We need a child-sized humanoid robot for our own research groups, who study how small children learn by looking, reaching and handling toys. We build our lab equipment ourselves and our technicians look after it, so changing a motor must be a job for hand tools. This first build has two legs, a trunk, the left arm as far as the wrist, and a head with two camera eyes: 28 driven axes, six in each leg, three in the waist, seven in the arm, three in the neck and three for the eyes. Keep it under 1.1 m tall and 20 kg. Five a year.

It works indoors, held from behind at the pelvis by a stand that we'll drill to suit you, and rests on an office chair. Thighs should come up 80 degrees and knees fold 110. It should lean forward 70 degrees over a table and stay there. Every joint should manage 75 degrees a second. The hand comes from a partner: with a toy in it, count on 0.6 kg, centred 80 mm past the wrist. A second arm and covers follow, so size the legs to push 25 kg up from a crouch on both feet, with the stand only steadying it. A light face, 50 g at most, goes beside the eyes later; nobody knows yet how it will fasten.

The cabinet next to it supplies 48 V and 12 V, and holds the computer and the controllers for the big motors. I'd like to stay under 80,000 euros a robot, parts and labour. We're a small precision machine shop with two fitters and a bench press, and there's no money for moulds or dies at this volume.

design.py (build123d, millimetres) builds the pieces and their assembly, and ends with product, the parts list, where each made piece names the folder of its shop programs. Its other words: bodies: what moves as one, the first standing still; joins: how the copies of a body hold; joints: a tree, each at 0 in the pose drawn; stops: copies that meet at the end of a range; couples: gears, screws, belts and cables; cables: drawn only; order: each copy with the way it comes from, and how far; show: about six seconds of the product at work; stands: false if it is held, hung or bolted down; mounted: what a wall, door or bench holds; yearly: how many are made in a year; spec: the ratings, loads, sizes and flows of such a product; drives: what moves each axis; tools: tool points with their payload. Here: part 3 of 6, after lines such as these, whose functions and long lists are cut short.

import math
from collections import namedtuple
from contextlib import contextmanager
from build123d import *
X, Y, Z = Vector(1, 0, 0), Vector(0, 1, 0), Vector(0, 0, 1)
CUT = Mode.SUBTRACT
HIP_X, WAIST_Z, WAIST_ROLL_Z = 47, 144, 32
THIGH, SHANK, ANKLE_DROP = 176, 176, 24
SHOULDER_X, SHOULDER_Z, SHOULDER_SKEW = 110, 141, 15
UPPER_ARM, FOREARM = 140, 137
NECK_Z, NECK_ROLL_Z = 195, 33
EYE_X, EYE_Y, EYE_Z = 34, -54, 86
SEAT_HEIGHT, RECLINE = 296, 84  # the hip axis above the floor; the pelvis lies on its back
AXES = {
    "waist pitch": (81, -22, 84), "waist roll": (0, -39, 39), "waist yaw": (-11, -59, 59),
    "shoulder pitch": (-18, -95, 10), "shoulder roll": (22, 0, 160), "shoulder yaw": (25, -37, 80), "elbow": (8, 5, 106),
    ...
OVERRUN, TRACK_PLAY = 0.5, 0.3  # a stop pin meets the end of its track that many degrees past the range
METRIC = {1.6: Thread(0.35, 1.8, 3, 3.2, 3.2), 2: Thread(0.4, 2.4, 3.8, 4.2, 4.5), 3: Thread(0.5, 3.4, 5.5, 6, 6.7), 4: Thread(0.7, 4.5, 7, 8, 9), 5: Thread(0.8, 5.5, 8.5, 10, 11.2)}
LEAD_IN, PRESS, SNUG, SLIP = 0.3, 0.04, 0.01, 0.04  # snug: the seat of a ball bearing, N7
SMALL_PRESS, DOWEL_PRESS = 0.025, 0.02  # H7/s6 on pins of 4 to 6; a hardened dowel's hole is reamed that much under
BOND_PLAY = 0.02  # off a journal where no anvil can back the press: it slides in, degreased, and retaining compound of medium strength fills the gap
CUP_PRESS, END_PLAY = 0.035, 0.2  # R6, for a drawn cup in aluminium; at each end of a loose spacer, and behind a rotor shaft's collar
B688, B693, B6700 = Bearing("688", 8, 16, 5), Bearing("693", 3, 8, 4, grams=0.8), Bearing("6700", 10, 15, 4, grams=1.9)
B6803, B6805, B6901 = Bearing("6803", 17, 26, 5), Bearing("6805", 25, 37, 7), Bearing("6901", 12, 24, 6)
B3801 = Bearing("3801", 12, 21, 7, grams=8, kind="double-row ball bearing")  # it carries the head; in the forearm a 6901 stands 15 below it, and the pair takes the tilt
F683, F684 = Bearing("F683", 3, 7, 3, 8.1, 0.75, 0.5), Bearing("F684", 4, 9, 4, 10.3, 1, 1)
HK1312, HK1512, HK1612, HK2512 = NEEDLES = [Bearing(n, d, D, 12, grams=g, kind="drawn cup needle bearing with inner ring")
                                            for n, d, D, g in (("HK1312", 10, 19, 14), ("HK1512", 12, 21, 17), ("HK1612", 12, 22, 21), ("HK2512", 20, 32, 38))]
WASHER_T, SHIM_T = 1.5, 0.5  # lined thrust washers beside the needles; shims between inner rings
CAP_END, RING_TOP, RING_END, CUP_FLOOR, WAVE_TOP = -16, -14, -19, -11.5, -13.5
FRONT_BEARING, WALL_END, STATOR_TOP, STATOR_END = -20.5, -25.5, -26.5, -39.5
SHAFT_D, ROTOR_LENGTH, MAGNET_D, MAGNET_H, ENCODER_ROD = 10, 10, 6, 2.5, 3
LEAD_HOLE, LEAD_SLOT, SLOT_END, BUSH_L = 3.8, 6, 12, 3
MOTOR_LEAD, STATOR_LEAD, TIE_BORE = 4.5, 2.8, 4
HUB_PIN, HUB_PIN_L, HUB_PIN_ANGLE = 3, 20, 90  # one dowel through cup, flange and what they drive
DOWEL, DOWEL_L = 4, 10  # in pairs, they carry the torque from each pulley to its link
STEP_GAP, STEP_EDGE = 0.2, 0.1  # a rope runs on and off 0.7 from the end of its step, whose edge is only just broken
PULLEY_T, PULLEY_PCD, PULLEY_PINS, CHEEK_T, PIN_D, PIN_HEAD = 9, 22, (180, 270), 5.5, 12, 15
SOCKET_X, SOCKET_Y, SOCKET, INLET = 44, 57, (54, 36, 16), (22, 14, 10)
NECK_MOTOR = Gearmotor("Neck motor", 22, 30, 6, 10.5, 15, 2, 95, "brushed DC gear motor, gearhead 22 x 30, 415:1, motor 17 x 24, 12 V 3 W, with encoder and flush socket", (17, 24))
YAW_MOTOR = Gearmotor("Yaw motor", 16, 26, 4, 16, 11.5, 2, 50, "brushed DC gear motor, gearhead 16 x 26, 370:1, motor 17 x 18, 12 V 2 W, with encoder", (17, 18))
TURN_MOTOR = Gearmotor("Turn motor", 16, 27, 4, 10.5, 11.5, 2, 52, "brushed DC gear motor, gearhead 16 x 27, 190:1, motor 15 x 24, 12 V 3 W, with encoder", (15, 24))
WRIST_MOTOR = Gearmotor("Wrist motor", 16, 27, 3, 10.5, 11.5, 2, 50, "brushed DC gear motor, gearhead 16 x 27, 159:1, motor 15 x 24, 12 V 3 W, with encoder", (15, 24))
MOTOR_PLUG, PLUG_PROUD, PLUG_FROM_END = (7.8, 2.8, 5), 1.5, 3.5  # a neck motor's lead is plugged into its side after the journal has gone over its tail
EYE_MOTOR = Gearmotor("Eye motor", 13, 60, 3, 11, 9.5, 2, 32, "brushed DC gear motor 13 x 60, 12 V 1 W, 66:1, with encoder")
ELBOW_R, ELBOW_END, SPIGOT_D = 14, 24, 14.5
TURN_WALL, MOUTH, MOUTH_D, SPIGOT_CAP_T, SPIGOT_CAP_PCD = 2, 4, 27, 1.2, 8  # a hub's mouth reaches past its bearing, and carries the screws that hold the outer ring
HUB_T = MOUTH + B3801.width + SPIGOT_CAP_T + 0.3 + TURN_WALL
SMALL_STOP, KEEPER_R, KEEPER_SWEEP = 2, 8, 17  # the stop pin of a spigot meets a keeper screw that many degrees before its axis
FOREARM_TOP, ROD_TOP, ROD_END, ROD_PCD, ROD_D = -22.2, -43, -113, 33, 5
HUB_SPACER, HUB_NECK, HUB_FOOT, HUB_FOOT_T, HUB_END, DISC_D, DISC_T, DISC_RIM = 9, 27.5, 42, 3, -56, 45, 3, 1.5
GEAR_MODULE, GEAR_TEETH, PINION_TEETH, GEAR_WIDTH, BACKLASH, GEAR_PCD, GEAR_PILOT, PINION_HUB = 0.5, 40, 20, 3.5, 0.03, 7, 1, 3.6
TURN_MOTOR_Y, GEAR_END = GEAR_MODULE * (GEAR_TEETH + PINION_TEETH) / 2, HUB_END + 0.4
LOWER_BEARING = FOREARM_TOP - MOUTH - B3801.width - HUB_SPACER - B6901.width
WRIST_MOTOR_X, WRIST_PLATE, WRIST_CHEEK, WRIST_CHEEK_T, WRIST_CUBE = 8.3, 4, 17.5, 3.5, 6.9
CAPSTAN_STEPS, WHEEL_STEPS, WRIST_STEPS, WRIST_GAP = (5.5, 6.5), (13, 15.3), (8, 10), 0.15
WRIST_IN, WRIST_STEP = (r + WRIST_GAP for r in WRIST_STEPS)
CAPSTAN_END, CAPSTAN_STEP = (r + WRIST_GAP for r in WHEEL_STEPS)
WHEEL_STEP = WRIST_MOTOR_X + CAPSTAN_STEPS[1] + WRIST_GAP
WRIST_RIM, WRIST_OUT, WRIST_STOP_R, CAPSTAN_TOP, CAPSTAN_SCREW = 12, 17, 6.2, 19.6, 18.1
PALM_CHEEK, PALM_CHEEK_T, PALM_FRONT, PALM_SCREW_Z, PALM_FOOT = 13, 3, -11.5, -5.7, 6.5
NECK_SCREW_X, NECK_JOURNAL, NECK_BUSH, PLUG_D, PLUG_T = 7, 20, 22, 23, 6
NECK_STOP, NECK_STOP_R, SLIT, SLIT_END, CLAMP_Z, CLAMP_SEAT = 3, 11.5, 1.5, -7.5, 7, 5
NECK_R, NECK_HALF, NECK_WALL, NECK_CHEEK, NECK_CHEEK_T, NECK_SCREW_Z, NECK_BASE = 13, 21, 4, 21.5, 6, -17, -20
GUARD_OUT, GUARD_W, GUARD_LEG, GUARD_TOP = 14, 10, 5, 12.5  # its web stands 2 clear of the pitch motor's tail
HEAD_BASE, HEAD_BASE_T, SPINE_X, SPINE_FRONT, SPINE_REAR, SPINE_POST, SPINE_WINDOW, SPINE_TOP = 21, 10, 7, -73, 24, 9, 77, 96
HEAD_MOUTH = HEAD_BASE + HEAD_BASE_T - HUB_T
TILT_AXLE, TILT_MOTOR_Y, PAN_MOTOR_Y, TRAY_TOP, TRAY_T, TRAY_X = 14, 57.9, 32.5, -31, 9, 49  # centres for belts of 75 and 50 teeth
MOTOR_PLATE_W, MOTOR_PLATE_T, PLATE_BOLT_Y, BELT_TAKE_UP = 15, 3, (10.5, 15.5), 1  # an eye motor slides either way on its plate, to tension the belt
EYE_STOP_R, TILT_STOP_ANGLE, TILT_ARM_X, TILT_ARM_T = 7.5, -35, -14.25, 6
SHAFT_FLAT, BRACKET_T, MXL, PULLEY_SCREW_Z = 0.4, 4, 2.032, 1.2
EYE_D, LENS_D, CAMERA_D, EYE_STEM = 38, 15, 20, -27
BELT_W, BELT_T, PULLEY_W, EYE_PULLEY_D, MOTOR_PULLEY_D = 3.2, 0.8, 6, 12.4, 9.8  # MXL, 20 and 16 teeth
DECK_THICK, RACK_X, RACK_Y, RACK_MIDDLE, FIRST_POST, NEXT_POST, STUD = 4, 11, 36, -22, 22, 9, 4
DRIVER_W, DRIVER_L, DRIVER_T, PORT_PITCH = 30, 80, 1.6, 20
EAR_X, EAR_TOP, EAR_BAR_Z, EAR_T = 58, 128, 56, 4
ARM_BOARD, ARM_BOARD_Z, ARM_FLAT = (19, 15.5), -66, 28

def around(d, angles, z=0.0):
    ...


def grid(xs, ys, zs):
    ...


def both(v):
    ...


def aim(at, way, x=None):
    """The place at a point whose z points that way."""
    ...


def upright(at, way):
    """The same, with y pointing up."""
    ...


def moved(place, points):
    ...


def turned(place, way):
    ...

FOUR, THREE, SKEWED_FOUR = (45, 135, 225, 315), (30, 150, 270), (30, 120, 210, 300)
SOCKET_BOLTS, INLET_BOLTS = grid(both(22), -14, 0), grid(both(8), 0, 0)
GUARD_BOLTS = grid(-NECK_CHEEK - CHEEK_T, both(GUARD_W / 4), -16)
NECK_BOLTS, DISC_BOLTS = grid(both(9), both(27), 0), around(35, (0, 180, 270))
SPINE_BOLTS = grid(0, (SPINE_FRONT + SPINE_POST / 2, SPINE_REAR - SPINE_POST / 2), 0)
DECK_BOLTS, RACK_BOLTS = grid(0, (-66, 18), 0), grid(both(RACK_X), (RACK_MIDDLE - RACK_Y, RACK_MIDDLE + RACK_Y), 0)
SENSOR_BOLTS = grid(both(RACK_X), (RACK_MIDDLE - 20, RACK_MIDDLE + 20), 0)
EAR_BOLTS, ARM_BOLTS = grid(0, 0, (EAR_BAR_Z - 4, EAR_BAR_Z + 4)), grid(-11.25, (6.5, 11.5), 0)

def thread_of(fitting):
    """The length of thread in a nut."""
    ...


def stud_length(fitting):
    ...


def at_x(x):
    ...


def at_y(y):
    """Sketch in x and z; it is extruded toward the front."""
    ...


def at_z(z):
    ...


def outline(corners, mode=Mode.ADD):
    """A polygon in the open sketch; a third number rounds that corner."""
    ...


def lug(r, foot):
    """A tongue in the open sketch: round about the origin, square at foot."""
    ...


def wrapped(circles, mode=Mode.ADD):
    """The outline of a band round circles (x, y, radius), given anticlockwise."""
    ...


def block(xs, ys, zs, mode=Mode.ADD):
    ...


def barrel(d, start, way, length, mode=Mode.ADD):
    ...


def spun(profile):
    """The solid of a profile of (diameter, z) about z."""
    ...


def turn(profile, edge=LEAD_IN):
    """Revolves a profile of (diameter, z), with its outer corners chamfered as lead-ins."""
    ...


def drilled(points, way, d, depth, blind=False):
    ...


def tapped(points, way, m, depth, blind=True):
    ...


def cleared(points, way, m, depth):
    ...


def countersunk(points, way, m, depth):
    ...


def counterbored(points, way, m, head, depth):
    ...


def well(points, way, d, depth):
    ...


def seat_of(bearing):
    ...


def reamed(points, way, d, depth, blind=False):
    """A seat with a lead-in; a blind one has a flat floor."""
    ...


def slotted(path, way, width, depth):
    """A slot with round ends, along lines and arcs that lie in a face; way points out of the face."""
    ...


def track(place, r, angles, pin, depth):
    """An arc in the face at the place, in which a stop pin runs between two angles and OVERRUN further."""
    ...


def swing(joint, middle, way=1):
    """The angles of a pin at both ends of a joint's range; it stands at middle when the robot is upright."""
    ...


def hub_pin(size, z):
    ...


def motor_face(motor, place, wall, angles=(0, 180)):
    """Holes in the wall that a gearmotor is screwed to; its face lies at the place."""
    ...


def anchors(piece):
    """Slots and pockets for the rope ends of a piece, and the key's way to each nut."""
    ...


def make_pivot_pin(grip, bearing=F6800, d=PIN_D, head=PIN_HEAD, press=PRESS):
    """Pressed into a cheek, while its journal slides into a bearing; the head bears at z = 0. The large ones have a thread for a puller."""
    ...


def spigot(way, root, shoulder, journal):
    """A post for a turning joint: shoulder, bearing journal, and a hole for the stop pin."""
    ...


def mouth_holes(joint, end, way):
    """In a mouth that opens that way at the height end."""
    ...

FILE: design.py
def make_forearm_hub():
    """Holds its two bearings back to back: at the elbow's peak torque they carry 0.9 and 1 kN, of 1.5. The pinion reaches in through a window."""
    top, floor, seat, foot = FOREARM_TOP, FOREARM_TOP - MOUTH - B3801.width, LOWER_BEARING + B6901.width, HUB_END + HUB_FOOT_T
    with BuildPart() as hub:
        turn([(seat_of(B3801), top), (MOUTH_D - 3, top), (MOUTH_D, top - 1.5), (MOUTH_D, ROD_TOP + 5), (48, ROD_TOP + 5), (48, ROD_TOP), (HUB_NECK, ROD_TOP), (HUB_NECK, foot), (HUB_FOOT - SLIP, foot),
              (HUB_FOOT - SLIP, HUB_END), (seat_of(B6901), HUB_END), (seat_of(B6901), seat), (18, seat), (18, floor), (seat_of(B3801), floor)])
        mouth_holes("forearm turn", top, Z)
        block(both(GEAR_MODULE * (PINION_TEETH + 4) / 2), (0, HUB_FOOT), (HUB_END, LOWER_BEARING), CUT)
        drilled(around(ROD_PCD, FOUR, HUB_END), -Z, ROD_D + 0.1, HUB_FOOT_T)
        tapped([p + Z * HUB_END for p in DISC_BOLTS], -Z, 2, HUB_FOOT_T, blind=False)
        cleared(around(ROD_PCD, FOUR, ROD_TOP + 5), Z, 3, 5)
        drilled(around(40, (0, 90, 180, 270), ROD_TOP + 5), Z, 5, 5)  # for the tendons of the hand
    return hub.part


def make_motor_disc():
    """Closes the forearm hub and carries the turn motor; its rim centres it, and the tie rods clock it."""
    under, rim = HUB_END - DISC_T, HUB_END + DISC_RIM
    with BuildPart() as disc:
        turn([(10, under), (DISC_D, under), (DISC_D, rim), (HUB_FOOT, rim), (HUB_FOOT, HUB_END), (10, HUB_END)])
        motor_face(TURN_MOTOR, Pos(0, TURN_MOTOR_Y, under), DISC_T)
        drilled(around(ROD_PCD, FOUR, HUB_END), Z, ROD_D + 0.1, DISC_T)
        countersunk([p + Z * under for p in DISC_BOLTS], -Z, 2, DISC_T)
    return disc.part


def cut_teeth(count, z):
    """Takes the gaps of involute teeth, 20 degrees, out of a blank from z up; a tooth points along x."""
    pitch, slope = GEAR_MODULE * count / 2, math.radians(20)
    base, root, out = pitch * math.cos(slope), pitch - 1.25 * GEAR_MODULE, pitch + 1.2 * GEAR_MODULE
    foot, involute = max(base, root + 0.4 * GEAR_MODULE), lambda angle: math.tan(angle) - angle
    half = lambda r: (math.pi * GEAR_MODULE / 2 + BACKLASH) / (2 * pitch) - involute(slope) + involute(math.acos(min(base / r, 1)))
    at = lambda r, side: around(2 * r, [math.degrees(side * half(r))])[0]
    with BuildSketch() as gap:
        with BuildLine():
            for side in (-1, 1):
                ThreePointArc(at(foot, side), at(pitch, side), at(out, side))
            ThreePointArc(at(foot, -1), (root, 0), at(foot, 1))
            Line(at(out, -1), at(out, 1))
        make_face()
    with BuildSketch(at_z(z)) as gaps:
        with PolarLocations(0, count, 180 / count):
            add(gap.sketch)
    extrude(gaps.sketch, amount=GEAR_WIDTH, mode=CUT)


def make_turn_gear():
    """Pinned to the end of the elbow's spigot; its boss clamps both inner rings."""
    tip, top, floor = GEAR_MODULE * (GEAR_TEETH + 2), GEAR_END + GEAR_WIDTH, LOWER_BEARING - GEAR_PILOT - 0.2
    with BuildPart() as gear:
        turn([(0, GEAR_END), (tip, GEAR_END), (tip, top), (SPIGOT_D + 1, top), (SPIGOT_D + 1, LOWER_BEARING), (B6901.bore + SLIP, LOWER_BEARING), (B6901.bore + SLIP, floor), (0, floor)], 0.2)
        cut_teeth(GEAR_TEETH, GEAR_END)
        countersunk(around(GEAR_PCD, (0, 180), GEAR_END), -Z, 2, floor - GEAR_END)
        reamed(around(GEAR_PCD, [90], GEAR_END), -Z, SMALL_STOP, floor - GEAR_END)
    return gear.part


def make_turn_pinion():
    tip, hub, bore, top = GEAR_MODULE * (PINION_TEETH + 2), GEAR_MODULE * (PINION_TEETH - 3), TURN_MOTOR.shaft + SLIP, GEAR_END + GEAR_WIDTH
    with BuildPart() as pinion:
        turn([(bore, GEAR_END), (tip, GEAR_END), (tip, top), (hub, top), (hub, top + PINION_HUB), (bore, top + PINION_HUB)], 0.2)
        cut_teeth(PINION_TEETH, GEAR_END)
        tapped([Vector(0, hub / 2, top + PINION_HUB / 2)], Y, 2, hub / 2 - 1.4, blind=False)
    return pinion.part


def make_tie_rod():
    with BuildPart() as rod:
        turn([(0, ROD_END), (ROD_D, ROD_END), (ROD_D, ROD_TOP), (0, ROD_TOP)])
        tapped([Z * ROD_TOP], Z, 3, 7)
        tapped([Z * ROD_END], -Z, 3, 7)
    return rod.part


WRIST_MOTORS = [aim((side * WRIST_MOTOR_X, 0, FOREARM + ROD_END), -Z, Y) for side in (-1, 1)]


def make_wrist_fork():
    """About the flexion axis."""
    top, out = FOREARM + ROD_END, WRIST_CHEEK + WRIST_CHEEK_T
    with BuildPart() as fork:
        with BuildSketch(at_x(-out)):
            outline([(-16, top), (-16, top - WRIST_PLATE), (-8, top - 12, 6.5), (-8, -8, 8), (8, -8, 8), (8, top - 12, 6.5), (16, top - WRIST_PLATE), (16, top)])
        extrude(amount=2 * out)
        block(both(WRIST_CHEEK), both(16), (-8, top - WRIST_PLATE), CUT)
        for place in WRIST_MOTORS:
            motor_face(WRIST_MOTOR, place, WRIST_PLATE)
        cleared(around(ROD_PCD, FOUR, top), Z, 3, WRIST_PLATE)
        for side in (-1, 1):
            reamed([X * side * out], X * side, F683.bore, WRIST_CHEEK_T)
            reamed([Vector(side * out, 0, WRIST_STOP_R)], X * side, SMALL_STOP, WRIST_CHEEK_T)
    return fork.part


def make_capstan():
    """Two steps, with a rope anchored on each; it makes less than a turn. z from the wrist's centre, against the motor."""
    (small, large), bore = CAPSTAN_STEPS, WRIST_MOTOR.shaft + 0.05
    with BuildPart() as capstan:
        turn([(bore, -CAPSTAN_END), (2 * small, -CAPSTAN_END), (2 * small, -CAPSTAN_STEP), (2 * large, -CAPSTAN_STEP), (2 * large, -CAPSTAN_TOP), (bore, -CAPSTAN_TOP)], STEP_EDGE / 2)
        tapped([Vector(large, 0, -CAPSTAN_SCREW)], X, 2, large - 1, blind=False)
        anchors("Capstan")
    return capstan.part


def make_wrist_wheel():
    """Two steps toward the palm's pulley, two toward the capstan, and a bearing in each end."""
    (small, large), (rim, top), seat = WRIST_STEPS, WHEEL_STEPS, seat_of(B693)
    inner, outer, half = WRIST_IN + B693.width, WRIST_OUT - B693.width, sum(AXES[joint][2] - AXES[joint][1] for joint in ("wrist flexion", "wrist deviation")) / 2
    with BuildPart() as wheel:
        turn([(seat, WRIST_IN), (2 * small, WRIST_IN), (2 * small, WRIST_STEP), (2 * large, WRIST_STEP), (2 * large, WRIST_RIM), (2 * rim, WRIST_RIM), (2 * rim, WHEEL_STEP), (2 * top, WHEEL_STEP),
              (2 * top, WRIST_OUT), (seat, WRIST_OUT), (seat, outer), (6.5, outer), (6.5, inner), (seat, inner)], STEP_EDGE / 2)
        track(Pos(0, 0, WRIST_OUT), WRIST_STOP_R, both(half), SMALL_STOP, 2.3)
        anchors("Wrist wheel")
    return wheel.part


def make_wrist_cross():
    with BuildPart() as cross:
        with BuildSketch(at_y(WRIST_CUBE)):
            RectangleRounded(2 * WRIST_CUBE, 10, 0.5)
        extrude(amount=2 * WRIST_CUBE)
        reamed([Y * WRIST_CUBE], Y, seat_of(F683), 2 * WRIST_CUBE)
        reamed([X * WRIST_CUBE], X, seat_of(F683), 2 * WRIST_CUBE)
    return cross.part


def make_wrist_pulley():
    small, large = WRIST_STEPS
    with BuildPart() as pulley:
        turn([(4.05, WRIST_IN), (2 * small, WRIST_IN), (2 * small, WRIST_STEP), (2 * large, WRIST_STEP), (2 * large, PALM_CHEEK), (4.05, PALM_CHEEK)], STEP_EDGE / 2)
        tapped([Vector(0, PALM_SCREW_Z, PALM_CHEEK)], Z, 2, PALM_CHEEK - WRIST_IN, blind=False)
        anchors("Wrist pulley")
    return pulley.part


def make_wrist_pin(face):
    return make_pivot_pin(face - WRIST_CUBE - F683.lip, F683, 4, 6, SMALL_PRESS)


def make_palm_yoke():
    """The hand will be screwed to its foot."""
    out = PALM_CHEEK + PALM_CHEEK_T
    with BuildPart() as yoke:
        with BuildSketch(at_y(out)):
            lug(4.5, -21)
            outline([(-PALM_FOOT, -21), (PALM_FOOT, -21), (PALM_FOOT, -18), (-PALM_FOOT, -18)])
        extrude(amount=out - PALM_FRONT)
        block(both(4.5), (-WRIST_IN, PALM_CHEEK), (-18, 5), CUT)
        reamed([Y * out], Y, 4, out - PALM_FRONT)
        countersunk([Vector(0, out, PALM_SCREW_Z)], Y, 2, PALM_CHEEK_T)
        tapped(grid(both(4), both(4), -21), -Z, 2, 3, blind=False)
    return yoke.part


# ======== Neck and head
def neck_barrel(joint, way):
    """Takes a neck motor: its wall lies that way, with the track of the stop pin; the plug goes into the other end."""
    well([way * -NECK_HALF], -way, NECK_MOTOR.d + 0.2, 2 * NECK_HALF - NECK_WALL)
    reamed([way * -NECK_HALF], -way, PLUG_D, PLUG_T, blind=True)
    motor_face(NECK_MOTOR, aim(way * (NECK_HALF - NECK_WALL), way), NECK_WALL)
    track(upright(way * NECK_HALF, way), NECK_STOP_R, swing(joint, 270, way.X - way.Y), NECK_STOP, 2.5)


def neck_fork(way, z):
    """Seat for the bush in the fixed cheek, and threads for the drive cheek, which lies that way."""
    reamed([way * -(NECK_CHEEK + CHEEK_T) + Z * z], -way, NECK_BUSH, CHEEK_T)
    tapped([way * NECK_CHEEK + Z.cross(way) * s + Z * (z + NECK_SCREW_Z) for s in both(NECK_SCREW_X)], way, 3, 8)

def make_neck_base():
    """About the pitch axis."""
    with BuildPart() as base:
        with BuildSketch(at_z(NECK_BASE)):
            outline([(-NECK_CHEEK - CHEEK_T, -NECK_R), (-20, -34, 5), (NECK_CHEEK, -34, 5), (NECK_CHEEK, 34, 5), (-20, 34, 5), (-NECK_CHEEK - CHEEK_T, NECK_R)])
        extrude(amount=6)
        with BuildSketch(at_x(-NECK_CHEEK - CHEEK_T)):
            lug(NECK_R, NECK_BASE)
        extrude(amount=CHEEK_T)
        neck_fork(X, 0)
        tapped(GUARD_BOLTS, -X, 2, 7)
        countersunk(moved(Rot(0, 0, SHOULDER_SKEW) * Pos(0, 0, NECK_BASE + 6), NECK_BOLTS), Z, 3, 6)
    return base.part


def make_neck_guard():
    """Reaches round the pitch motor's tail, and keeps the leads off it."""
    x, low, leg = GUARD_BOLTS[0].X, GUARD_BOLTS[0].Z, GUARD_LEG / 2
    out, high = x - GUARD_OUT, GUARD_TOP - 2
    with BuildPart() as guard:
        with BuildSketch(at_y(GUARD_W / 2)):
            outline([(x, low - leg), (x, low + leg), (out + 2, low + leg, 3), (out + 2, high, 1.5), (x - 1, high), (x - 1, GUARD_TOP), (out, GUARD_TOP, 0.5), (out, low - leg, 0.5)])
        extrude(amount=GUARD_W)
        countersunk([p - X * GUARD_OUT for p in GUARD_BOLTS], -X, 2, GUARD_OUT)
    return guard.part


def make_neck_cheek():
    """A split clamp on a neck motor's shaft."""
    middle, r = NECK_CHEEK_T / 2, NECK_R
    with BuildPart() as cheek:
        with BuildSketch():
            lug(r, NECK_BASE)
            outline([(CLAMP_SEAT, r), (CLAMP_SEAT, CLAMP_Z - 4.5, 1.6), (r, CLAMP_Z - 4.5), (r, r)], CUT)
        extrude(amount=NECK_CHEEK_T)
        reamed([Z * NECK_CHEEK_T], Z, NECK_MOTOR.shaft, NECK_CHEEK_T)
        cleared(grid(both(NECK_SCREW_X), NECK_SCREW_Z, NECK_CHEEK_T), Z, 3, NECK_CHEEK_T)
        reamed([Vector(0, -NECK_STOP_R, NECK_CHEEK_T)], Z, NECK_STOP - SNUG, NECK_CHEEK_T)
        cleared([Vector(CLAMP_SEAT, CLAMP_Z, middle)], X, 3, CLAMP_SEAT)
        tapped([Vector(-r + 1, CLAMP_Z, middle)], -X, 3, r - 1, blind=False)
        slotted([Edge.make_line((0, r, NECK_CHEEK_T), (0, SLIT_END, NECK_CHEEK_T))], Z, SLIT, NECK_CHEEK_T)
    return cheek.part


def make_neck_cradle():
    """Barrel of the pitch motor below, fork of the roll joint above."""
    deck = NECK_ROLL_Z + NECK_BASE
    with BuildPart() as cradle:
        with BuildSketch(at_x(-NECK_HALF)):
            notch = math.sqrt((NECK_R + 3) ** 2 - (deck - 3) ** 2)
            Circle(NECK_R)
            outline([(-notch, deck - 3), (0, 0), (notch, deck - 3), (notch, deck), (-notch, deck)])
            with Locations(*grid(both(notch), deck - 3, 0)):
                Circle(3, mode=CUT)
        extrude(amount=2 * NECK_HALF)
        block(both(NECK_R), (-NECK_CHEEK, NECK_CHEEK), (deck, deck + 6))
        with BuildSketch(at_y(-NECK_CHEEK)):
            with Locations((0, NECK_ROLL_Z)):
                outline([(-NECK_R, NECK_BASE), (NECK_R, NECK_BASE), (NECK_R, NECK_R, 4), (-NECK_R, NECK_R, 4)])
        extrude(amount=CHEEK_T)
        neck_barrel("neck pitch", X)
        slotted([Edge.make_line(*grid(both(6), -NECK_R, 0))], -Y, 2, 3)
        neck_fork(Y, NECK_ROLL_Z)
    return cradle.part


def make_neck_barrel():
    """Barrel of the roll motor, with the post of the yaw joint."""
    with BuildPart() as neck:
        with BuildSketch(at_y(NECK_HALF)):
            outline([(-NECK_R, -NECK_R, NECK_R), (NECK_R, -NECK_R, NECK_R), (NECK_R, NECK_R + 1, 5), (-NECK_R, NECK_R + 1, 5)])
        extrude(amount=2 * NECK_HALF)
        top = HEAD_MOUTH + MOUTH + B3801.width
        spigot(Z, NECK_R + 1, HEAD_MOUTH + MOUTH, B3801.width)
        drilled([Z * top], Z, YAW_MOTOR.shaft + 0.05, 13.5, blind=True)
        tapped(around(SPIGOT_CAP_PCD, (0, 180), top), Z, 1.6, 4.5)
        tapped([Vector(0, SPIGOT_D / 2, HEAD_MOUTH)], Y, 3, SPIGOT_D / 2 - 1.3, blind=False)
        neck_barrel("neck roll", Y)
    return neck.part


def make_neck_plug():
    """The hollow journal of a neck barrel; the motor's tail and its lead stand out through it."""
    bore, journal, end = NECK_MOTOR.tail[0] + 0.4, NECK_JOURNAL - SLIP, NECK_CHEEK + CHEEK_T - NECK_HALF + 0.5
    with BuildPart() as plug:
        turn([(bore, -PLUG_T), (PLUG_D + PRESS, -PLUG_T), (PLUG_D + PRESS, 0), (journal, 0), (journal, end), (bore, end)])
    return plug.part


def make_head_base():
    top = HEAD_BASE + HEAD_BASE_T
    with BuildPart() as base:
        with BuildSketch(at_z(HEAD_BASE)):
            outline([(-SPINE_X, SPINE_FRONT), (SPINE_X, SPINE_FRONT), (SPINE_X, -20, 8.5), (14, -9, 14), (14, 9, 14), (SPINE_X, SPINE_REAR), (-SPINE_X, SPINE_REAR), (-14, 9, 14), (-14, -9, 14), (-SPINE_X, -20, 8.5)])
        extrude(amount=HEAD_BASE_T)
        barrel(MOUTH_D, Z * HEAD_MOUTH, Z, HEAD_BASE - HEAD_MOUTH)
        well([Z * HEAD_MOUTH], -Z, 18, HUB_T - TURN_WALL)
        reamed([Z * HEAD_MOUTH], -Z, seat_of(B3801), MOUTH + B3801.width, blind=True)
        mouth_holes("neck yaw", HEAD_MOUTH, -Z)
        slotted([Edge.make_line((0, B3801.od / 2 - 2, HEAD_MOUTH), (0, MOUTH_D / 2 + 1, HEAD_MOUTH))], -Z, 4.4, 2)  # lets a key reach the spigot's set screw
        motor_face(YAW_MOTOR, aim(Z * top, -Z), TURN_WALL)
        countersunk([p + Z * HEAD_BASE for p in SPINE_BOLTS], -Z, 3, HEAD_BASE_T)
    return base.part


def make_motor_plate():
    """Carries an eye motor; its slot lies between the belt's runs, toward +y."""
    near, far = PLATE_BOLT_Y[0] - BELT_TAKE_UP, PLATE_BOLT_Y[1] + BELT_TAKE_UP
    with BuildPart() as plate:
        with BuildSketch():
            outline([*((x, -MOTOR_PLATE_W / 2, MOTOR_PLATE_W / 2) for x in both(MOTOR_PLATE_W / 2)), *((-x, far + 2.5, 3) for x in both(MOTOR_PLATE_W / 2))])
        extrude(amount=MOTOR_PLATE_T)
        motor_face(EYE_MOTOR, Location(), MOTOR_PLATE_T)
        slotted([Edge.make_line((0, near, MOTOR_PLATE_T), (0, far, MOTOR_PLATE_T))], Z, METRIC[2].clear, MOTOR_PLATE_T)
    return plate.part


def plate_bed(place, through):
    """Channel, threads and the motor's way for a motor plate, whose inner face lies at the place."""
    w, plane = MOTOR_PLATE_W / 2 + 0.1, Plane(place)
    with BuildSketch(plane) as channel:
        outline([(-w, -w - 4), (w, -w - 4), *((-x, PLATE_BOLT_Y[1] + 2 * BELT_TAKE_UP + 2.6, 3) for x in both(w))])
    extrude(channel.sketch, amount=MOTOR_PLATE_T, mode=CUT)
    with BuildSketch(plane) as way:
        SlotOverall(EYE_MOTOR.d + 0.4 + 2 * BELT_TAKE_UP, EYE_MOTOR.d + 0.4, rotation=90)
    extrude(way.sketch, amount=-through, mode=CUT)
    tapped(moved(place, grid(0, PLATE_BOLT_Y, 0)), turned(place, Z), 2, through, blind=False)


TILT_MOTOR = aim((SPINE_X - MOTOR_PLATE_T, EYE_Y + TILT_MOTOR_Y, EYE_Z), X, Z)
TILT_STOP_AT = moved(aim(X * TILT_ARM_X, X), around(2 * EYE_STOP_R, [TILT_STOP_ANGLE]))[0]


def make_spine():
    foot, front, rear = HEAD_BASE + HEAD_BASE_T, SPINE_FRONT + SPINE_POST, SPINE_REAR - SPINE_POST
    with BuildPart() as spine:
        with BuildSketch(at_x(-SPINE_X)):
            outline([(SPINE_FRONT, foot), (front, foot), (front, SPINE_WINDOW, 4.5), (rear, SPINE_WINDOW, 4.5), (rear, foot), (SPINE_REAR, foot), (SPINE_REAR, SPINE_TOP), (SPINE_FRONT, SPINE_TOP)])
        extrude(amount=2 * SPINE_X)
        plate_bed(TILT_MOTOR, 2 * SPINE_X - MOTOR_PLATE_T)
        track(aim((-SPINE_X, EYE_Y, EYE_Z), -X), EYE_STOP_R, swing("eye tilt", -TILT_STOP_ANGLE), SMALL_STOP, 3)
        reamed([Vector(SPINE_X, EYE_Y, EYE_Z)], X, seat_of(F684), 2 * SPINE_X)
        tapped([p + Z * foot for p in SPINE_BOLTS], -Z, 3, 7)
        tapped([Vector(0, SPINE_FRONT, EYE_Z - 3)], -Y, 2, 5)  # for the face, which is not fitted
        tapped([p + Z * SPINE_TOP for p in DECK_BOLTS], Z, 3, 8)
        tapped([p + Y * SPINE_REAR for p in EAR_BOLTS], Y, 3, SPINE_POST, blind=False)
    return spine.part


PAN_MOTORS = [aim((side * EYE_X, PAN_MOTOR_Y, TRAY_TOP - TRAY_T + MOTOR_PLATE_T), -Z) for side in (1, -1)]


def make_eye_tray():
    """About the tilt axis."""
    bottom = TRAY_TOP - TRAY_T
    with BuildPart() as tray:
        with BuildSketch(at_z(bottom)):
            half = [(15, 3, 3.5), (15, -8), (TRAY_X, -8), (TRAY_X, 8), (43, 14, 3.5), (43, PAN_MOTOR_Y + 4), (25, PAN_MOTOR_Y + 4), (25, 15, 3.5)]
            outline([*half, *((-x, *rest) for x, *rest in half[::-1])])
        extrude(amount=TRAY_T)
        for side in (-1, 1):
            block((side * (TRAY_X - 6), side * TRAY_X), (-8, 8), (bottom - 9, TRAY_TOP + 3.5))
            tapped([Vector(side * TRAY_X, 0, TRAY_TOP - TRAY_T / 2)], X * side, 3, 7)
        for place in PAN_MOTORS:
            plate_bed(place, TRAY_T - MOTOR_PLATE_T)
        reamed(grid(both(EYE_X), EYE_STOP_R, TRAY_TOP), Z, SMALL_STOP, TRAY_T)
        reamed(grid(both(EYE_X), 0, TRAY_TOP), Z, seat_of(F684), TRAY_T)
        countersunk([p + Z * bottom for p in ARM_BOLTS], -Z, 2, TRAY_T)
    return tray.part


def make_tilt_arm():
    with BuildPart() as arm:
        with BuildSketch(at_x(TILT_ARM_X)):
            outline([(-7, 7, 7), (-7, -6, 7), (3, TRAY_TOP + 8, 6.5), (3, TRAY_TOP), (15, TRAY_TOP), (15, TRAY_TOP + 12, 7), (7, 7, 7)])
        extrude(amount=TILT_ARM_T)
        reamed([X * TILT_ARM_X], -X, F684.bore, TILT_ARM_T)
        reamed([TILT_STOP_AT], -X, SMALL_STOP, TILT_ARM_T)
        tapped([Vector(ARM_BOLTS[0].X, -7, 0)], -Y, 2, 6, blind=False)
        tapped([p + Z * TRAY_TOP for p in ARM_BOLTS], -Z, 2, 6)
    return arm.part


def make_tilt_axle():
    with BuildPart() as axle:
        turn([(0, -TILT_AXLE), (F684.bore - SLIP / 2, -TILT_AXLE), (F684.bore - SLIP / 2, TILT_AXLE), (0, TILT_AXLE)])
        block((-F684.bore, SHAFT_FLAT - F684.bore / 2), both(F684.bore), both(TILT_AXLE), CUT)  # for the set screws of arm and pulley
    return axle.part


def make_dowel(d, length):
    return make_ring([(0, 0), (0.8 * d, 0), (d, 0.1 * d), (d, length - 0.1 * d), (0.8 * d, length), (0, length)])


def make_spring_pin(length):
    """As it sits in its hole; free, it is 0.3 larger. Its slit is left off"""
    return make_ring([(0.6 * SMALL_STOP, 0), (SMALL_STOP - 0.3, 0), (SMALL_STOP + PRESS, 0.4), (SMALL_STOP + PRESS, length - 0.4), (SMALL_STOP - 0.3, length), (0.6 * SMALL_STOP, length)])


def make_eyeball():
    with BuildPart() as eye:
        Sphere(EYE_D / 2, rotation=(90, 0, 0))
        barrel(9, Z * EYE_STEM, Z, -EYE_STEM - EYE_D / 2 + 2)
        with BuildSketch(at_z(EYE_STEM)):  # a fan behind the stem, with the track of the stop pin
            outline([(-10, -0.5), (10, -0.5), (10, 10, 10), (-10, 10, 10)])
        extrude(amount=2.5)
        track(Pos(0, 0, EYE_STEM + 2.5), EYE_STOP_R, swing("left eye pan", 90), SMALL_STOP, 2.5)
        barrel(LENS_D + 0.4, (0, 0, 0), -Y, EYE_D, CUT)
        barrel(CAMERA_D + 0.4, Y * -4, Y, EYE_D, CUT)
        barrel(F684.bore + 0.2, Z * EYE_STEM, Z, 13, CUT)
    return eye.part


def face_bracket_leg(side):
    t = BRACKET_T
    block((side * TRAY_X, side * (TRAY_X + t)), (-6, 6), (TRAY_TOP - TRAY_T, TRAY_TOP + 8))
    with BuildSketch(at_y(6)) as leg:
        outline([(side * TRAY_X, TRAY_TOP + 5), (side * (TRAY_X + t), TRAY_TOP + 3), (side * (TRAY_X + t + 6), -6), (side * (TRAY_X + 6), -6)])
    extrude(leg.sketch, amount=9)
    barrel(METRIC[3].clear, (side * TRAY_X, 0, TRAY_TOP - TRAY_T / 2), X * side, t, CUT)


def make_right_face_bracket():
    with BuildPart() as bracket:
        with BuildSketch(at_y(10)):
            outline([(-TRAY_X - 5.5, -9), (-TRAY_X - 5.5, 9), (-TRAY_X - 36, 7, 4), (-TRAY_X - 36, -7, 4)])
        extrude(amount=10)
        fillet(bracket.edges().group_by(Axis.Y)[0], 2)
        face_bracket_leg(-1)
    return bracket.part


def make_left_face_bracket():
    with BuildPart() as bracket:
        with BuildSketch(at_x(TRAY_X + 5.5)):
            with Locations((-5, -6)):
                Circle(15)
                Circle(10.5, mode=CUT)
        extrude(amount=5)
        fillet(bracket.edges().filter_by(GeomType.CIRCLE), 1)
        face_bracket_leg(1)
    return bracket.part


def make_sensor_deck():
    with BuildPart() as deck:
        with BuildSketch(at_z(SPINE_TOP)):
            outline([(-15, SPINE_FRONT, 4), (15, SPINE_FRONT, 4), (15, SPINE_REAR, 4), (-15, SPINE_REAR, 4)])
        extrude(amount=DECK_THICK)
        countersunk([p + Z * (SPINE_TOP + DECK_THICK) for p in DECK_BOLTS], Z, 3, DECK_THICK)
        tapped([p + Z * (SPINE_TOP + DECK_THICK) for p in RACK_BOLTS], Z, 2, DECK_THICK, blind=False)
        cleared([p + Z * (SPINE_TOP + DECK_THICK) for p in SENSOR_BOLTS], Z, 2, DECK_THICK)
    return deck.part


def make_ear_bar():
    """Lies behind the spine; its uprights carry the microphones."""
    low, high = EAR_BAR_Z - 8, EAR_BAR_Z + 8
    with BuildPart() as bar:
        with BuildSketch():
            half = [(12, low), (EAR_X + 3, low + 22, 10), (EAR_X + 3, EAR_TOP - 18), (EAR_X + 5, EAR_TOP - 16), (EAR_X + 5, EAR_TOP, 3), (EAR_X - 5, EAR_TOP, 3), (EAR_X - 5, EAR_TOP - 16), (EAR_X - 3, EAR_TOP - 18),
                    (EAR_X - 3, low + 27, 6), (12, high)]
            outline([*half, *((-x, *rest) for x, *rest in half[::-1])])
        extrude(amount=EAR_T)
        cleared([Vector(0, p.Z, EAR_T) for p in EAR_BOLTS], Z, 3, EAR_T)
        drilled(grid(both(EAR_X), EAR_TOP - 6, EAR_T), Z, 6.1, EAR_T)
        cleared(grid(both(EAR_X), (EAR_TOP - 21, EAR_TOP - 29), EAR_T), Z, 2, EAR_T)  # for the head's shell
    return bar.part


def make_driver_board():
    with BuildPart() as board:
        with BuildSketch():
            Rectangle(DRIVER_W, DRIVER_L)
            with Locations(*grid(both(RACK_X), both(RACK_Y), 0)):
                Circle(1.1, mode=CUT)
        extrude(amount=DRIVER_T)
    return board.part


def make_arm_board():
    with BuildPart() as board:
        with BuildSketch():
            Rectangle(*ARM_BOARD)
        extrude(amount=DRIVER_T)
    return board.part


# ======== Bought parts, to their outside sizes
def make_screw(kind, m, length):
    t = METRIC[m]
    head = {"cap": [(t.head, 0), (t.head, 0.9 * m), (t.head - 0.2 * m, m), (0, m)], "button": [(1.9 * m, 0), (1.9 * m, 0.1 * m), (1.5 * m, 0.38 * m), (0.8 * m, 0.55 * m), (0, 0.55 * m)],
            "sunk": [(t.sunk, 0), (0, 0)], "set": [(0, 0)]}[kind]
    top = head[-1][1]
    with BuildPart() as screw:
        add(spun([(0, -length), (m - 0.2 * m, -length), (m, 0.1 * m - length), (m, (m - t.sunk) / 2 if kind == "sunk" else 0), *head]))
        with BuildSketch(at_z(top)):
            RegularPolygon({"cap": 0.4, "set": 0.25}.get(kind, 0.32) * m, 6, major_radius=False)
        extrude(amount=-0.42 * m, mode=CUT)
    return screw.part


def make_ring(profile):
    with BuildPart() as ring:
        add(spun(profile))
    return ring.part


def make_tube(bore, d, start, end):
    return make_ring([(bore, start), (d, start), (d, end), (bore, end)])


def make_washer(bore, d, thick):
    return make_tube(bore + (0.1 if thick == SHIM_T else 0.25), d, 0, thick)


def make_spacer(b, length):
    return make_tube(b.bore + 0.5, b.od - 0.5, 0, length)


def make_inner_ring(b):
    return make_tube(b.bore, b.bore + 0.32 * (b.od - b.bore), *((b.lip - b.width, b.lip) if b.flange else (0, b.width)))


def make_outer_ring(b):
    """A flanged ring stands with its flange on z = 0, a plain one with its face."""
    bore = b.bore + 0.32 * (b.od - b.bore) + 0.2
    if not b.flange:
        return make_tube(bore, b.od, 0, b.width)
    return make_ring([(bore, b.lip - b.width), (b.od, b.lip - b.width), (b.od, 0), (b.flange, 0), (b.flange, b.lip), (bore, b.lip)])


def make_stator(size):
    return make_tube(size.rotor + 0.8, size.stator, STATOR_END, STATOR_TOP)


def make_rotor(size):
    middle = (STATOR_TOP + STATOR_END) / 2
    return make_tube(SHAFT_D, size.rotor, middle - ROTOR_LENGTH / 2, middle + ROTOR_LENGTH / 2)


def make_circular_spline(size):
    with BuildPart() as ring:
        add(make_tube(size.cup + 0.2, size.ring, RING_END, RING_TOP))
        cleared(around(size.ring_pcd, FOUR, RING_TOP), Z, 3, RING_TOP - RING_END)
    return ring.part


def make_flexspline(size):
    top, hub = -size.sunk, size.bearing.bore + 2.5
    with BuildPart() as cup:
        add(spun([(size.pilot, top), (hub, top), (hub, CUP_FLOOR + 0.5), (size.cup, CUP_FLOOR + 0.5), (size.cup, RING_END), (size.cup - 1, RING_END), (size.cup - 1, CUP_FLOOR), (size.pilot, CUP_FLOOR)]))
        tapped(around(size.hub_pcd, FOUR, top), Z, 3, top - CUP_FLOOR, blind=False)
        drilled(hub_pin(size, top), Z, HUB_PIN, top - CUP_FLOOR)
    return cup.part


def make_wave_generator(size):
    with BuildPart() as wave:
        with BuildSketch(at_z(RING_END + 0.5)):
            Circle(size.cup / 2 - 0.6)
            Circle(B688.bore / 2 + 0.02, mode=CUT)
            outline([(B688.bore / 2 - 0.78, -3), (5, -3), (5, 3), (B688.bore / 2 - 0.78, 3)])
        extrude(amount=WAVE_TOP - RING_END - 0.5)
    return wave.part


MOTOR_SOCKET = aim((NECK_MOTOR.tail[0] / 2 + PLUG_PROUD - MOTOR_PLUG[2], 0, PLUG_FROM_END - NECK_MOTOR.length - NECK_MOTOR.tail[1]), X)


def make_motor_plug(play=0):
    """One corner is cut off, as a key; its lead leaves at the top."""
    x, y = (size / 2 + play for size in MOTOR_PLUG[:2])
    with BuildPart(mode=Mode.PRIVATE) as plug:
        with BuildSketch():
            outline([(-x, -y), (x, -y), (x, y - 1), (x - 1, y), (-x, y)])
        extrude(amount=MOTOR_PLUG[2])
    return plug.part


def make_gearmotor(motor):
    with BuildPart() as case:
        add(spun([(motor.shaft + 0.1, 0), (motor.d, 0), (motor.d, -motor.length), (0, -motor.length), (0, -6), (motor.shaft + 0.1, -6)]))
        if motor.tail:
            barrel(motor.tail[0], Z * -motor.length, -Z, motor.tail[1])
        if motor is NECK_MOTOR:
            add(make_motor_plug(0.1).moved(MOTOR_SOCKET), mode=CUT)
        tapped(around(motor.pcd, (0, 180)), Z, motor.m, 5)
    return case.part


def make_gearmotor_shaft(motor):
    with BuildPart() as shaft:
        barrel(motor.shaft, Z * -5.9, Z, motor.reach + 5.9)
        block(both(motor.shaft), (motor.shaft / 2 - SHAFT_FLAT, motor.shaft), (4.5, motor.reach), CUT)
    return shaft.part


def make_belt_pulley(d, bore, flanged=False):
    """MXL toothed pulley with a hub for the set screw. Its teeth are left off"""
    with BuildPart() as pulley:
        add(make_tube(bore + 0.02, d, 0, PULLEY_W))
        for z in (PULLEY_W - BELT_W - 0.5, PULLEY_W) * flanged:
            add(make_tube(bore + 0.02, d + 3, z, z + 0.4))
        tapped([Vector(0, d / 2, PULLEY_SCREW_Z)], Y, 2, d / 2 - bore / 2 + 0.5, blind=False)
    return pulley.part


def make_rope_ball(d):
    with BuildPart() as ball:
        Sphere(d / 2)
    return ball.part


def make_rope_stop(fitting):
    """A ball that is drawn out to a sleeve."""
    with BuildPart() as stop:
        with BuildSketch(Plane.XZ):
            with Locations((0, fitting.shank / 2)):
                SlotCenterToCenter(fitting.shank, fitting.ball, rotation=90)
            split(bisect_by=Plane.YZ)
        revolve(axis=Axis.Z)
    return stop.part


def make_rope_stud(fitting):
    """The shank is swaged on the rope, square at its nose and round in its neck; the thread behind it is solid."""
    m, flats, square, grip, end = fitting.m, fitting.flats, fitting.square, fitting.grip, stud_length(fitting)
    neck = [(flats, square), *[(flats, grip), (m, grip)] * (flats < m)]
    with BuildPart() as stud:
        add(spun([(0, 0), (0.6 * m, 0), (1.25 * m, 0.55 * m), (1.25 * m, square), *neck, (m, end - 0.1 * m), (0.8 * m, end), (0, end)]))
        for side in (-1, 1):
            block((side * flats / 2, side * m), both(m), (0, square), CUT)
            block(both(m), (side * flats / 2, side * m), (0, square), CUT)
    return stud.part


def make_rope_washer(fitting):
    """As high as the nut; it bridges the slot, and is captive on the stud."""
    with BuildPart() as plate:
        with BuildSketch():
            Rectangle(fitting.nut, fitting.seat)
            Circle(fitting.m / 2 + 0.05, mode=CUT)
        extrude(amount=fitting.washer)
    return plate.part


def make_rope_nut(fitting):
    """A sleeve that bears with its face, at the wrist with a cone; its tapered tail has the key's socket."""
    d, thread, end = fitting.nut, thread_of(fitting), thread_of(fitting) + fitting.socket
    nose = [(d - 0.2, 0), (d, 0.1)] if fitting.relief else [(fitting.m + 0.1, 0), (d, 0.6)]
    with BuildPart() as nut:
        add(spun([(fitting.m, 0), *nose, (d, end - 0.37 * d), (0.56 * d, end), (0, end), (0, thread), (fitting.m, thread)]))
        with BuildSketch(at_z(end)):
            RegularPolygon(fitting.hexagon / 2, 6, major_radius=False)
        extrude(amount=-fitting.socket, mode=CUT)
    return nut.part


def make_belt(span):
    """Round the eye's pulley at the origin and the motor's at y = span."""
    with BuildPart() as belt:
        with BuildSketch(at_z(PULLEY_W - BELT_W - 0.05)):
            wrapped([(0, 0, EYE_PULLEY_D / 2 + BELT_T), (0, span, MOTOR_PULLEY_D / 2 + BELT_T)])
            wrapped([(0, 0, EYE_PULLEY_D / 2), (0, span, MOTOR_PULLEY_D / 2)], CUT)
        extrude(amount=BELT_W)
    return belt.part


def make_camera():
    """Looks along +z."""
    return make_ring([(0, -10), (CAMERA_D, -10), (CAMERA_D, 4), (LENS_D, 4), (LENS_D, 17.2), (8, 17.8), (7, 16.8), (0, 17.4)])


def make_inertial_sensor():
    with BuildPart() as sensor:
        with BuildSketch():
            RectangleRounded(38, 53, 4)
        extrude(amount=21)
        chamfer(sensor.edges().group_by(Axis.Z)[-1], 1.5)
        block(both(3.5), (-26.5, -24), (8, 16), CUT)
        tapped([p - Y * RACK_MIDDLE for p in SENSOR_BOLTS], -Z, 2, 5)
    return sensor.part


def make_drive_socket():
    """The tether's plug comes from +z; the leads enter from below, where it overhangs the deck."""
    with BuildPart() as socket:
        Box(*SOCKET, align=(Align.CENTER, Align.CENTER, Align.MIN))
        with BuildSketch(at_z(SOCKET[2])):
            outline([(-24, -9, 2), (24, -9, 2), (21, 15, 2), (-21, 15, 2)])
        extrude(amount=-7, mode=CUT)
        counterbored([p + Z * SOCKET[2] for p in SOCKET_BOLTS], Z, 3, SOCKET[2] - 6.5, SOCKET[2])
    return socket.part


def make_supply_socket():
    with BuildPart() as socket:
        Box(*INLET, align=(Align.CENTER, Align.CENTER, Align.MIN))
        with BuildSketch(at_z(INLET[2])):
            outline([(-5, -4), (5, -4), (5, 2), (3, 4), (-5, 4)])
        extrude(amount=-7, mode=CUT)
        cleared([p + Z * INLET[2] for p in INLET_BOLTS], Z, 2, INLET[2])
    return socket.part


def make_plug(wide, thick, long):
    """Its leads enter at z = 0."""
    with BuildPart() as plug:
        block(both(wide / 2), both(thick / 2), (0, long))
        block(both(1.5), (thick / 2, thick / 2 + 1), (2, long))
        block(both(wide / 2 - 1), both(thick / 2 - 1), (long - 5, long), CUT)
    return plug.part


def make_cable_tie():
    """Drawn shut round three thin leads, with its tail cut off."""
    with BuildPart() as tie:
        add(make_tube(TIE_BORE, TIE_BORE + 2, -1.25, 1.25))
        block((TIE_BORE / 2, TIE_BORE / 2 + 3.5), both(2), both(2.2))
    return tie.part


def make_standoff(length):
    with BuildPart() as post:
        with BuildSketch():
            RegularPolygon(2, 6, major_radius=False)
        extrude(amount=length)
        barrel(2, (0, 0, 0), -Z, STUD)
        tapped([Z * length], Z, 2, 5.5)
    return post.part


# ======== The skeleton
HERE = Location()
FRAME = {"pelvis": Pos(0, 0, SEAT_HEIGHT) * Rot(-RECLINE, 0, 0)}
PLACES, BODIES, BOUGHT, JOINTS = {}, {"pelvis": []}, {}, {}
JOINS, COUPLES, DRIVES, STOPS, CABLES, STEPS = [], [], [], [], [], [[]]


def numbers(v):
    return [round(c, 5) for c in v]


def hinge(name, on, body, frame, axis, **more):
    JOINTS[name] = {"name": name, "type": "hinge", "on": on, "moves": body, "at": numbers(frame.position), "axis": numbers(turned(frame, axis)), **more}
    BODIES[body] = []


def link(body, joint, on, place, axis):
    seated, least, most = AXES[joint]
    hinge(joint, on, body, FRAME[on] * place, axis, range=[least - seated, most - seated])
    FRAME[body] = FRAME[on] * place * Location((0, 0, 0), tuple(axis), seated)


def spinner(name, on, frame):
    """A rotor, drum or idler that turns freely about its z."""
    hinge(name, on, name, frame, Z)
    FRAME[name] = frame
    return name


SIDES = {"left": 1, "right": -1}
for side, way in SIDES.items():
    link(f"{side} hip cross", f"{side} hip pitch", "pelvis", Pos(way * HIP_X, 0, 0), -X)
    link(f"{side} hip yoke", f"{side} hip roll", f"{side} hip cross", HERE, Y * -way)
    link(f"{side} thigh", f"{side} hip yaw", f"{side} hip yoke", HERE, Z * way)
    link(f"{side} shank", f"{side} knee", f"{side} thigh", Pos(0, 0, -THIGH), -X)
    link(f"{side} ankle", f"{side} ankle pitch", f"{side} shank", Pos(0, 0, -SHANK), -X)
    link(f"{side} foot", f"{side} ankle roll", f"{side} ankle", Pos(0, 0, -ANKLE_DROP), Y * way)
link("waist carrier", "waist pitch", "pelvis", Pos(0, 0, WAIST_Z), X)
link("waist yoke", "waist roll", "waist carrier", Pos(0, 0, WAIST_ROLL_Z), Y)
link("chest", "waist yaw", "waist yoke", HERE, Z)
SKEW = Rot(0, 0, SHOULDER_SKEW)
link("shoulder shaft", "shoulder pitch", "chest", SKEW * Pos(SHOULDER_X, 0, SHOULDER_Z), X)
link("shoulder yoke", "shoulder roll", "shoulder shaft", HERE, -Y)
link("upper arm", "shoulder yaw", "shoulder yoke", HERE, -Z)
link("elbow block", "elbow", "upper arm", Pos(0, 0, -UPPER_ARM), -X)
link("forearm", "forearm turn", "elbow block", HERE, Z)
link("wrist cross", "wrist flexion", "forearm", Pos(0, 0, -FOREARM), X)
link("palm", "wrist deviation", "wrist cross", HERE, Y)
link("neck cradle", "neck pitch", "chest", Pos(0, 0, NECK_Z), -X)
link("neck barrel", "neck roll", "neck cradle", Pos(0, 0, NECK_ROLL_Z), Y)
link("head", "neck yaw", "neck barrel", HERE, Z)
link("eye tray", "eye tilt", "head", Pos(0, EYE_Y, EYE_Z), -X)
for side, way in SIDES.items():
    link(f"{side} eye", f"{side} eye pan", "eye tray", Pos(way * EYE_X, 0, 0), Z)


# ======== Putting pieces in place. A piece comes from its own +z, unless another way is given in its own frame.
def copy_of(piece, body, place):
    PLACES.setdefault(piece, []).append(place)
    BODIES[body].append(f"{piece}-{len(PLACES[piece])}")
    return BODIES[body][-1]


def step(names, place, way, travel=120):
    STEPS[-1].append({"put": names, "from": numbers(turned(place, way)), "travel": travel} if STEPS[-1] else {"put": names})


def put(piece, body, place, way=Z, on=None, how="press", travel=120):
    name = copy_of(piece, body, place)
    step([name], place, way, travel)
    if on:
        JOINS.append([name, on, how])
    return name


@contextmanager
def group(name, place, way=Z, travel=200):
    """What is put inside is built aside, and then comes in as one."""
    STEPS.append([])
    yield
    steps = STEPS.pop()
    STEPS[-1].append({"group": name, "steps": steps})
    first = all("group" in s for s in STEPS[-1])
    STEPS[-1].append({"put": [f"@{name}"]} if first else {"put": [f"@{name}"], "from": numbers(turned(place, way)), "travel": travel})


def bought(piece, what, **more):
    BOUGHT[piece] = {"bought": what, **more}
    return piece


def threads(points, way, m, depth, pitch=None):
    return [{"male": False, "d": m, "pitch": pitch or METRIC[m].pitch, "from": numbers(p), "to": numbers(p - way * depth)} for p in points]


def male_thread(m, start, end, pitch=None):
    return [{"male": True, "d": m, "pitch": pitch or METRIC[m].pitch, "from": [0, 0, start], "to": [0, 0, end]}]


SCREWS = {"cap": ("Cap screw", "ISO4762"), "sunk": ("Countersunk screw", "ISO10642"), "button": ("Button screw", "ISO7380"), "set": ("Set screw", "ISO4026")}


def screws(kind, m, length, body, frame, points, way=Z):
    name, standard = SCREWS[kind]
    piece = bought(f"{name} M{m}x{length}", f"{standard} M{m}x{length}", finish="zinc steel")
    if m < 2:
        bought(piece, f"countersunk screw ISO 7046, M{m} x {length}", material="stainless steel 304", grams=0.1, finish="stainless steel", threads=male_thread(m, -1, -length))
    names = [copy_of(piece, body, frame * aim(p, way)) for p in points]
    step(names, frame, way, length + 5)
    return names


def dowel(d, length, body, place, way=Z, **join):
    return put(bought(f"Dowel pin {d}x{length}", f"ISO2338 {d}x{length}"), body, place, way, travel=length + 10, **join)


def undersize_dowel(d, length, body, place, way=Z, **join):
    """An axle that slides through bearings of the bore d."""
    piece = bought(f"Dowel pin {d}x{length}", f"undersize dowel pin, ground, {d - BOND_PLAY:g} x {length}", material="stainless steel 303", grams=round(0.006 * d * d * length, 1), finish="steel")
    return put(piece, body, place, way, travel=length + 10, **join)


def spring_pin(length, body, place, seat, way=Z):
    piece = bought(f"Spring pin {SMALL_STOP}x{length}", f"slotted spring pin ISO 8752, {SMALL_STOP} x {length}", material="spring steel", grams=round(0.015 * length, 2), finish="blackened steel")
    return put(piece, body, place, way, seat, travel=length + 10)


def hard_dowel(d, length, body, place, seat, way=Z):
    piece = bought(f"Hardened dowel {d}x{length}", f"hardened dowel pin ISO 8734, {d} m6 x {length}", material="bearing steel 100Cr6", grams=round(0.006 * d * d * length, 1), finish="steel")
    return put(piece, body, place, way, seat, travel=length + 10)


def flush_dowels(body, frame, points, seat, d=DOWEL, length=DOWEL_L):
    """Driven in along the frame's z, until they are flush at the points."""
    for p in points:
        hard_dowel(d, length, body, frame * Pos(p - Z * length), seat)


def stops(joint, pin, *against):
    """The pin meets the ends of its track, or two other pieces, just past both ends of the joint's range."""
    for end, beyond, other in zip(JOINTS[joint]["range"], both(OVERRUN), against * 2):
        STOPS.append({"joint": joint, "at": end + beyond, "between": [pin, other]})


def washer(bore, d, thick, body, place, way=Z):
    kind = "Shim" if thick == SHIM_T else "Thrust washer" if d > bore + 5 else "Spacer ring"
    what = f"{kind.lower()}, steel{' lined with PTFE' * (kind == 'Thrust washer')}, {bore} x {d} x {thick}"
    put(bought(f"{kind} {bore}x{d}", what, material="steel C45", grams=round(0.006 * (d * d - bore * bore) * thick, 2), finish="steel"), body, place, way, travel=40)


def rubber_bush(body, place, seat, how):
    """Grips a module's lead, and keeps it off the metal."""
    put(bought("Rubber bush", f"rubber cable bush {MOTOR_LEAD - 0.2} x {LEAD_SLOT + 0.2} x {BUSH_L}", material="rubber", finish="black rubber"), body, place, Z, seat, how, 20)

def bearing(b, place, housing, seat, shaft, way=Z, travel=40):
    """The outer ring is pressed into its seat on the body housing; gives the inner ring, which turns with the body shaft."""
    what = f"{'flanged ' * bool(b.flange)}{b.kind} {b.name}, {b.bore} x {b.od} x {b.width}" if b.grams else f"BEARING {b.name}"
    mass = lambda share: {"material": "bearing steel 100Cr6", "grams": round(b.grams * share, 2), "finish": "steel"} if b.grams else {}
    outer = copy_of(bought(f"Bearing {b.name} outer ring", what, **mass(0.65)), housing, place)
    inner = copy_of(bought(f"Bearing {b.name} inner ring", what, **mass(0.35)), shaft, place)
    step([outer, inner], place, way, travel)
    if seat:
        JOINS.append([outer, seat, "press"])
    return inner


def needles(face, housing, seat, shaft):
    """A needle bearing, flush under the face at that place."""
    return bearing(HK1312, face * Pos(0, 0, -HK1312.width), housing, seat, shaft)


def thrust_washer(body, face):
    washer(PIN_D, 2 * PIN_D, WASHER_T, body, face)


def spacer(b, body, place, gap):
    """Lies loose in the bore beside a needle bearing, from the place up, so that the inner ring cannot walk off."""
    bore, d, length = b.bore + 0.5, b.od - 0.5, round(gap - 2 * END_PLAY, 1)
    put(bought(f"Spacer {bore}x{length}", f"nylon spacer {bore} x {d} x {length}", material="PA6", finish="white plastic"), body, place * Pos(0, 0, END_PLAY), travel=70)


def hold(copy, *others, how="press"):
    JOINS.extend([other, copy, how] for other in others)


def sense(joint, frame, way):
    """1 if the joint's axis points that way."""
    return 1 if Vector(JOINTS[joint]["axis"]).dot(turned(frame, way)) > 0 else -1


def drive(joint, motor, rated, peak, speed, partner=None):
    DRIVES.append({"joint": joint, "by": motor, "rated": round(rated, 2), "peak": round(peak, 2), "speed": round(speed), **({"with": partner} if partner else {})})
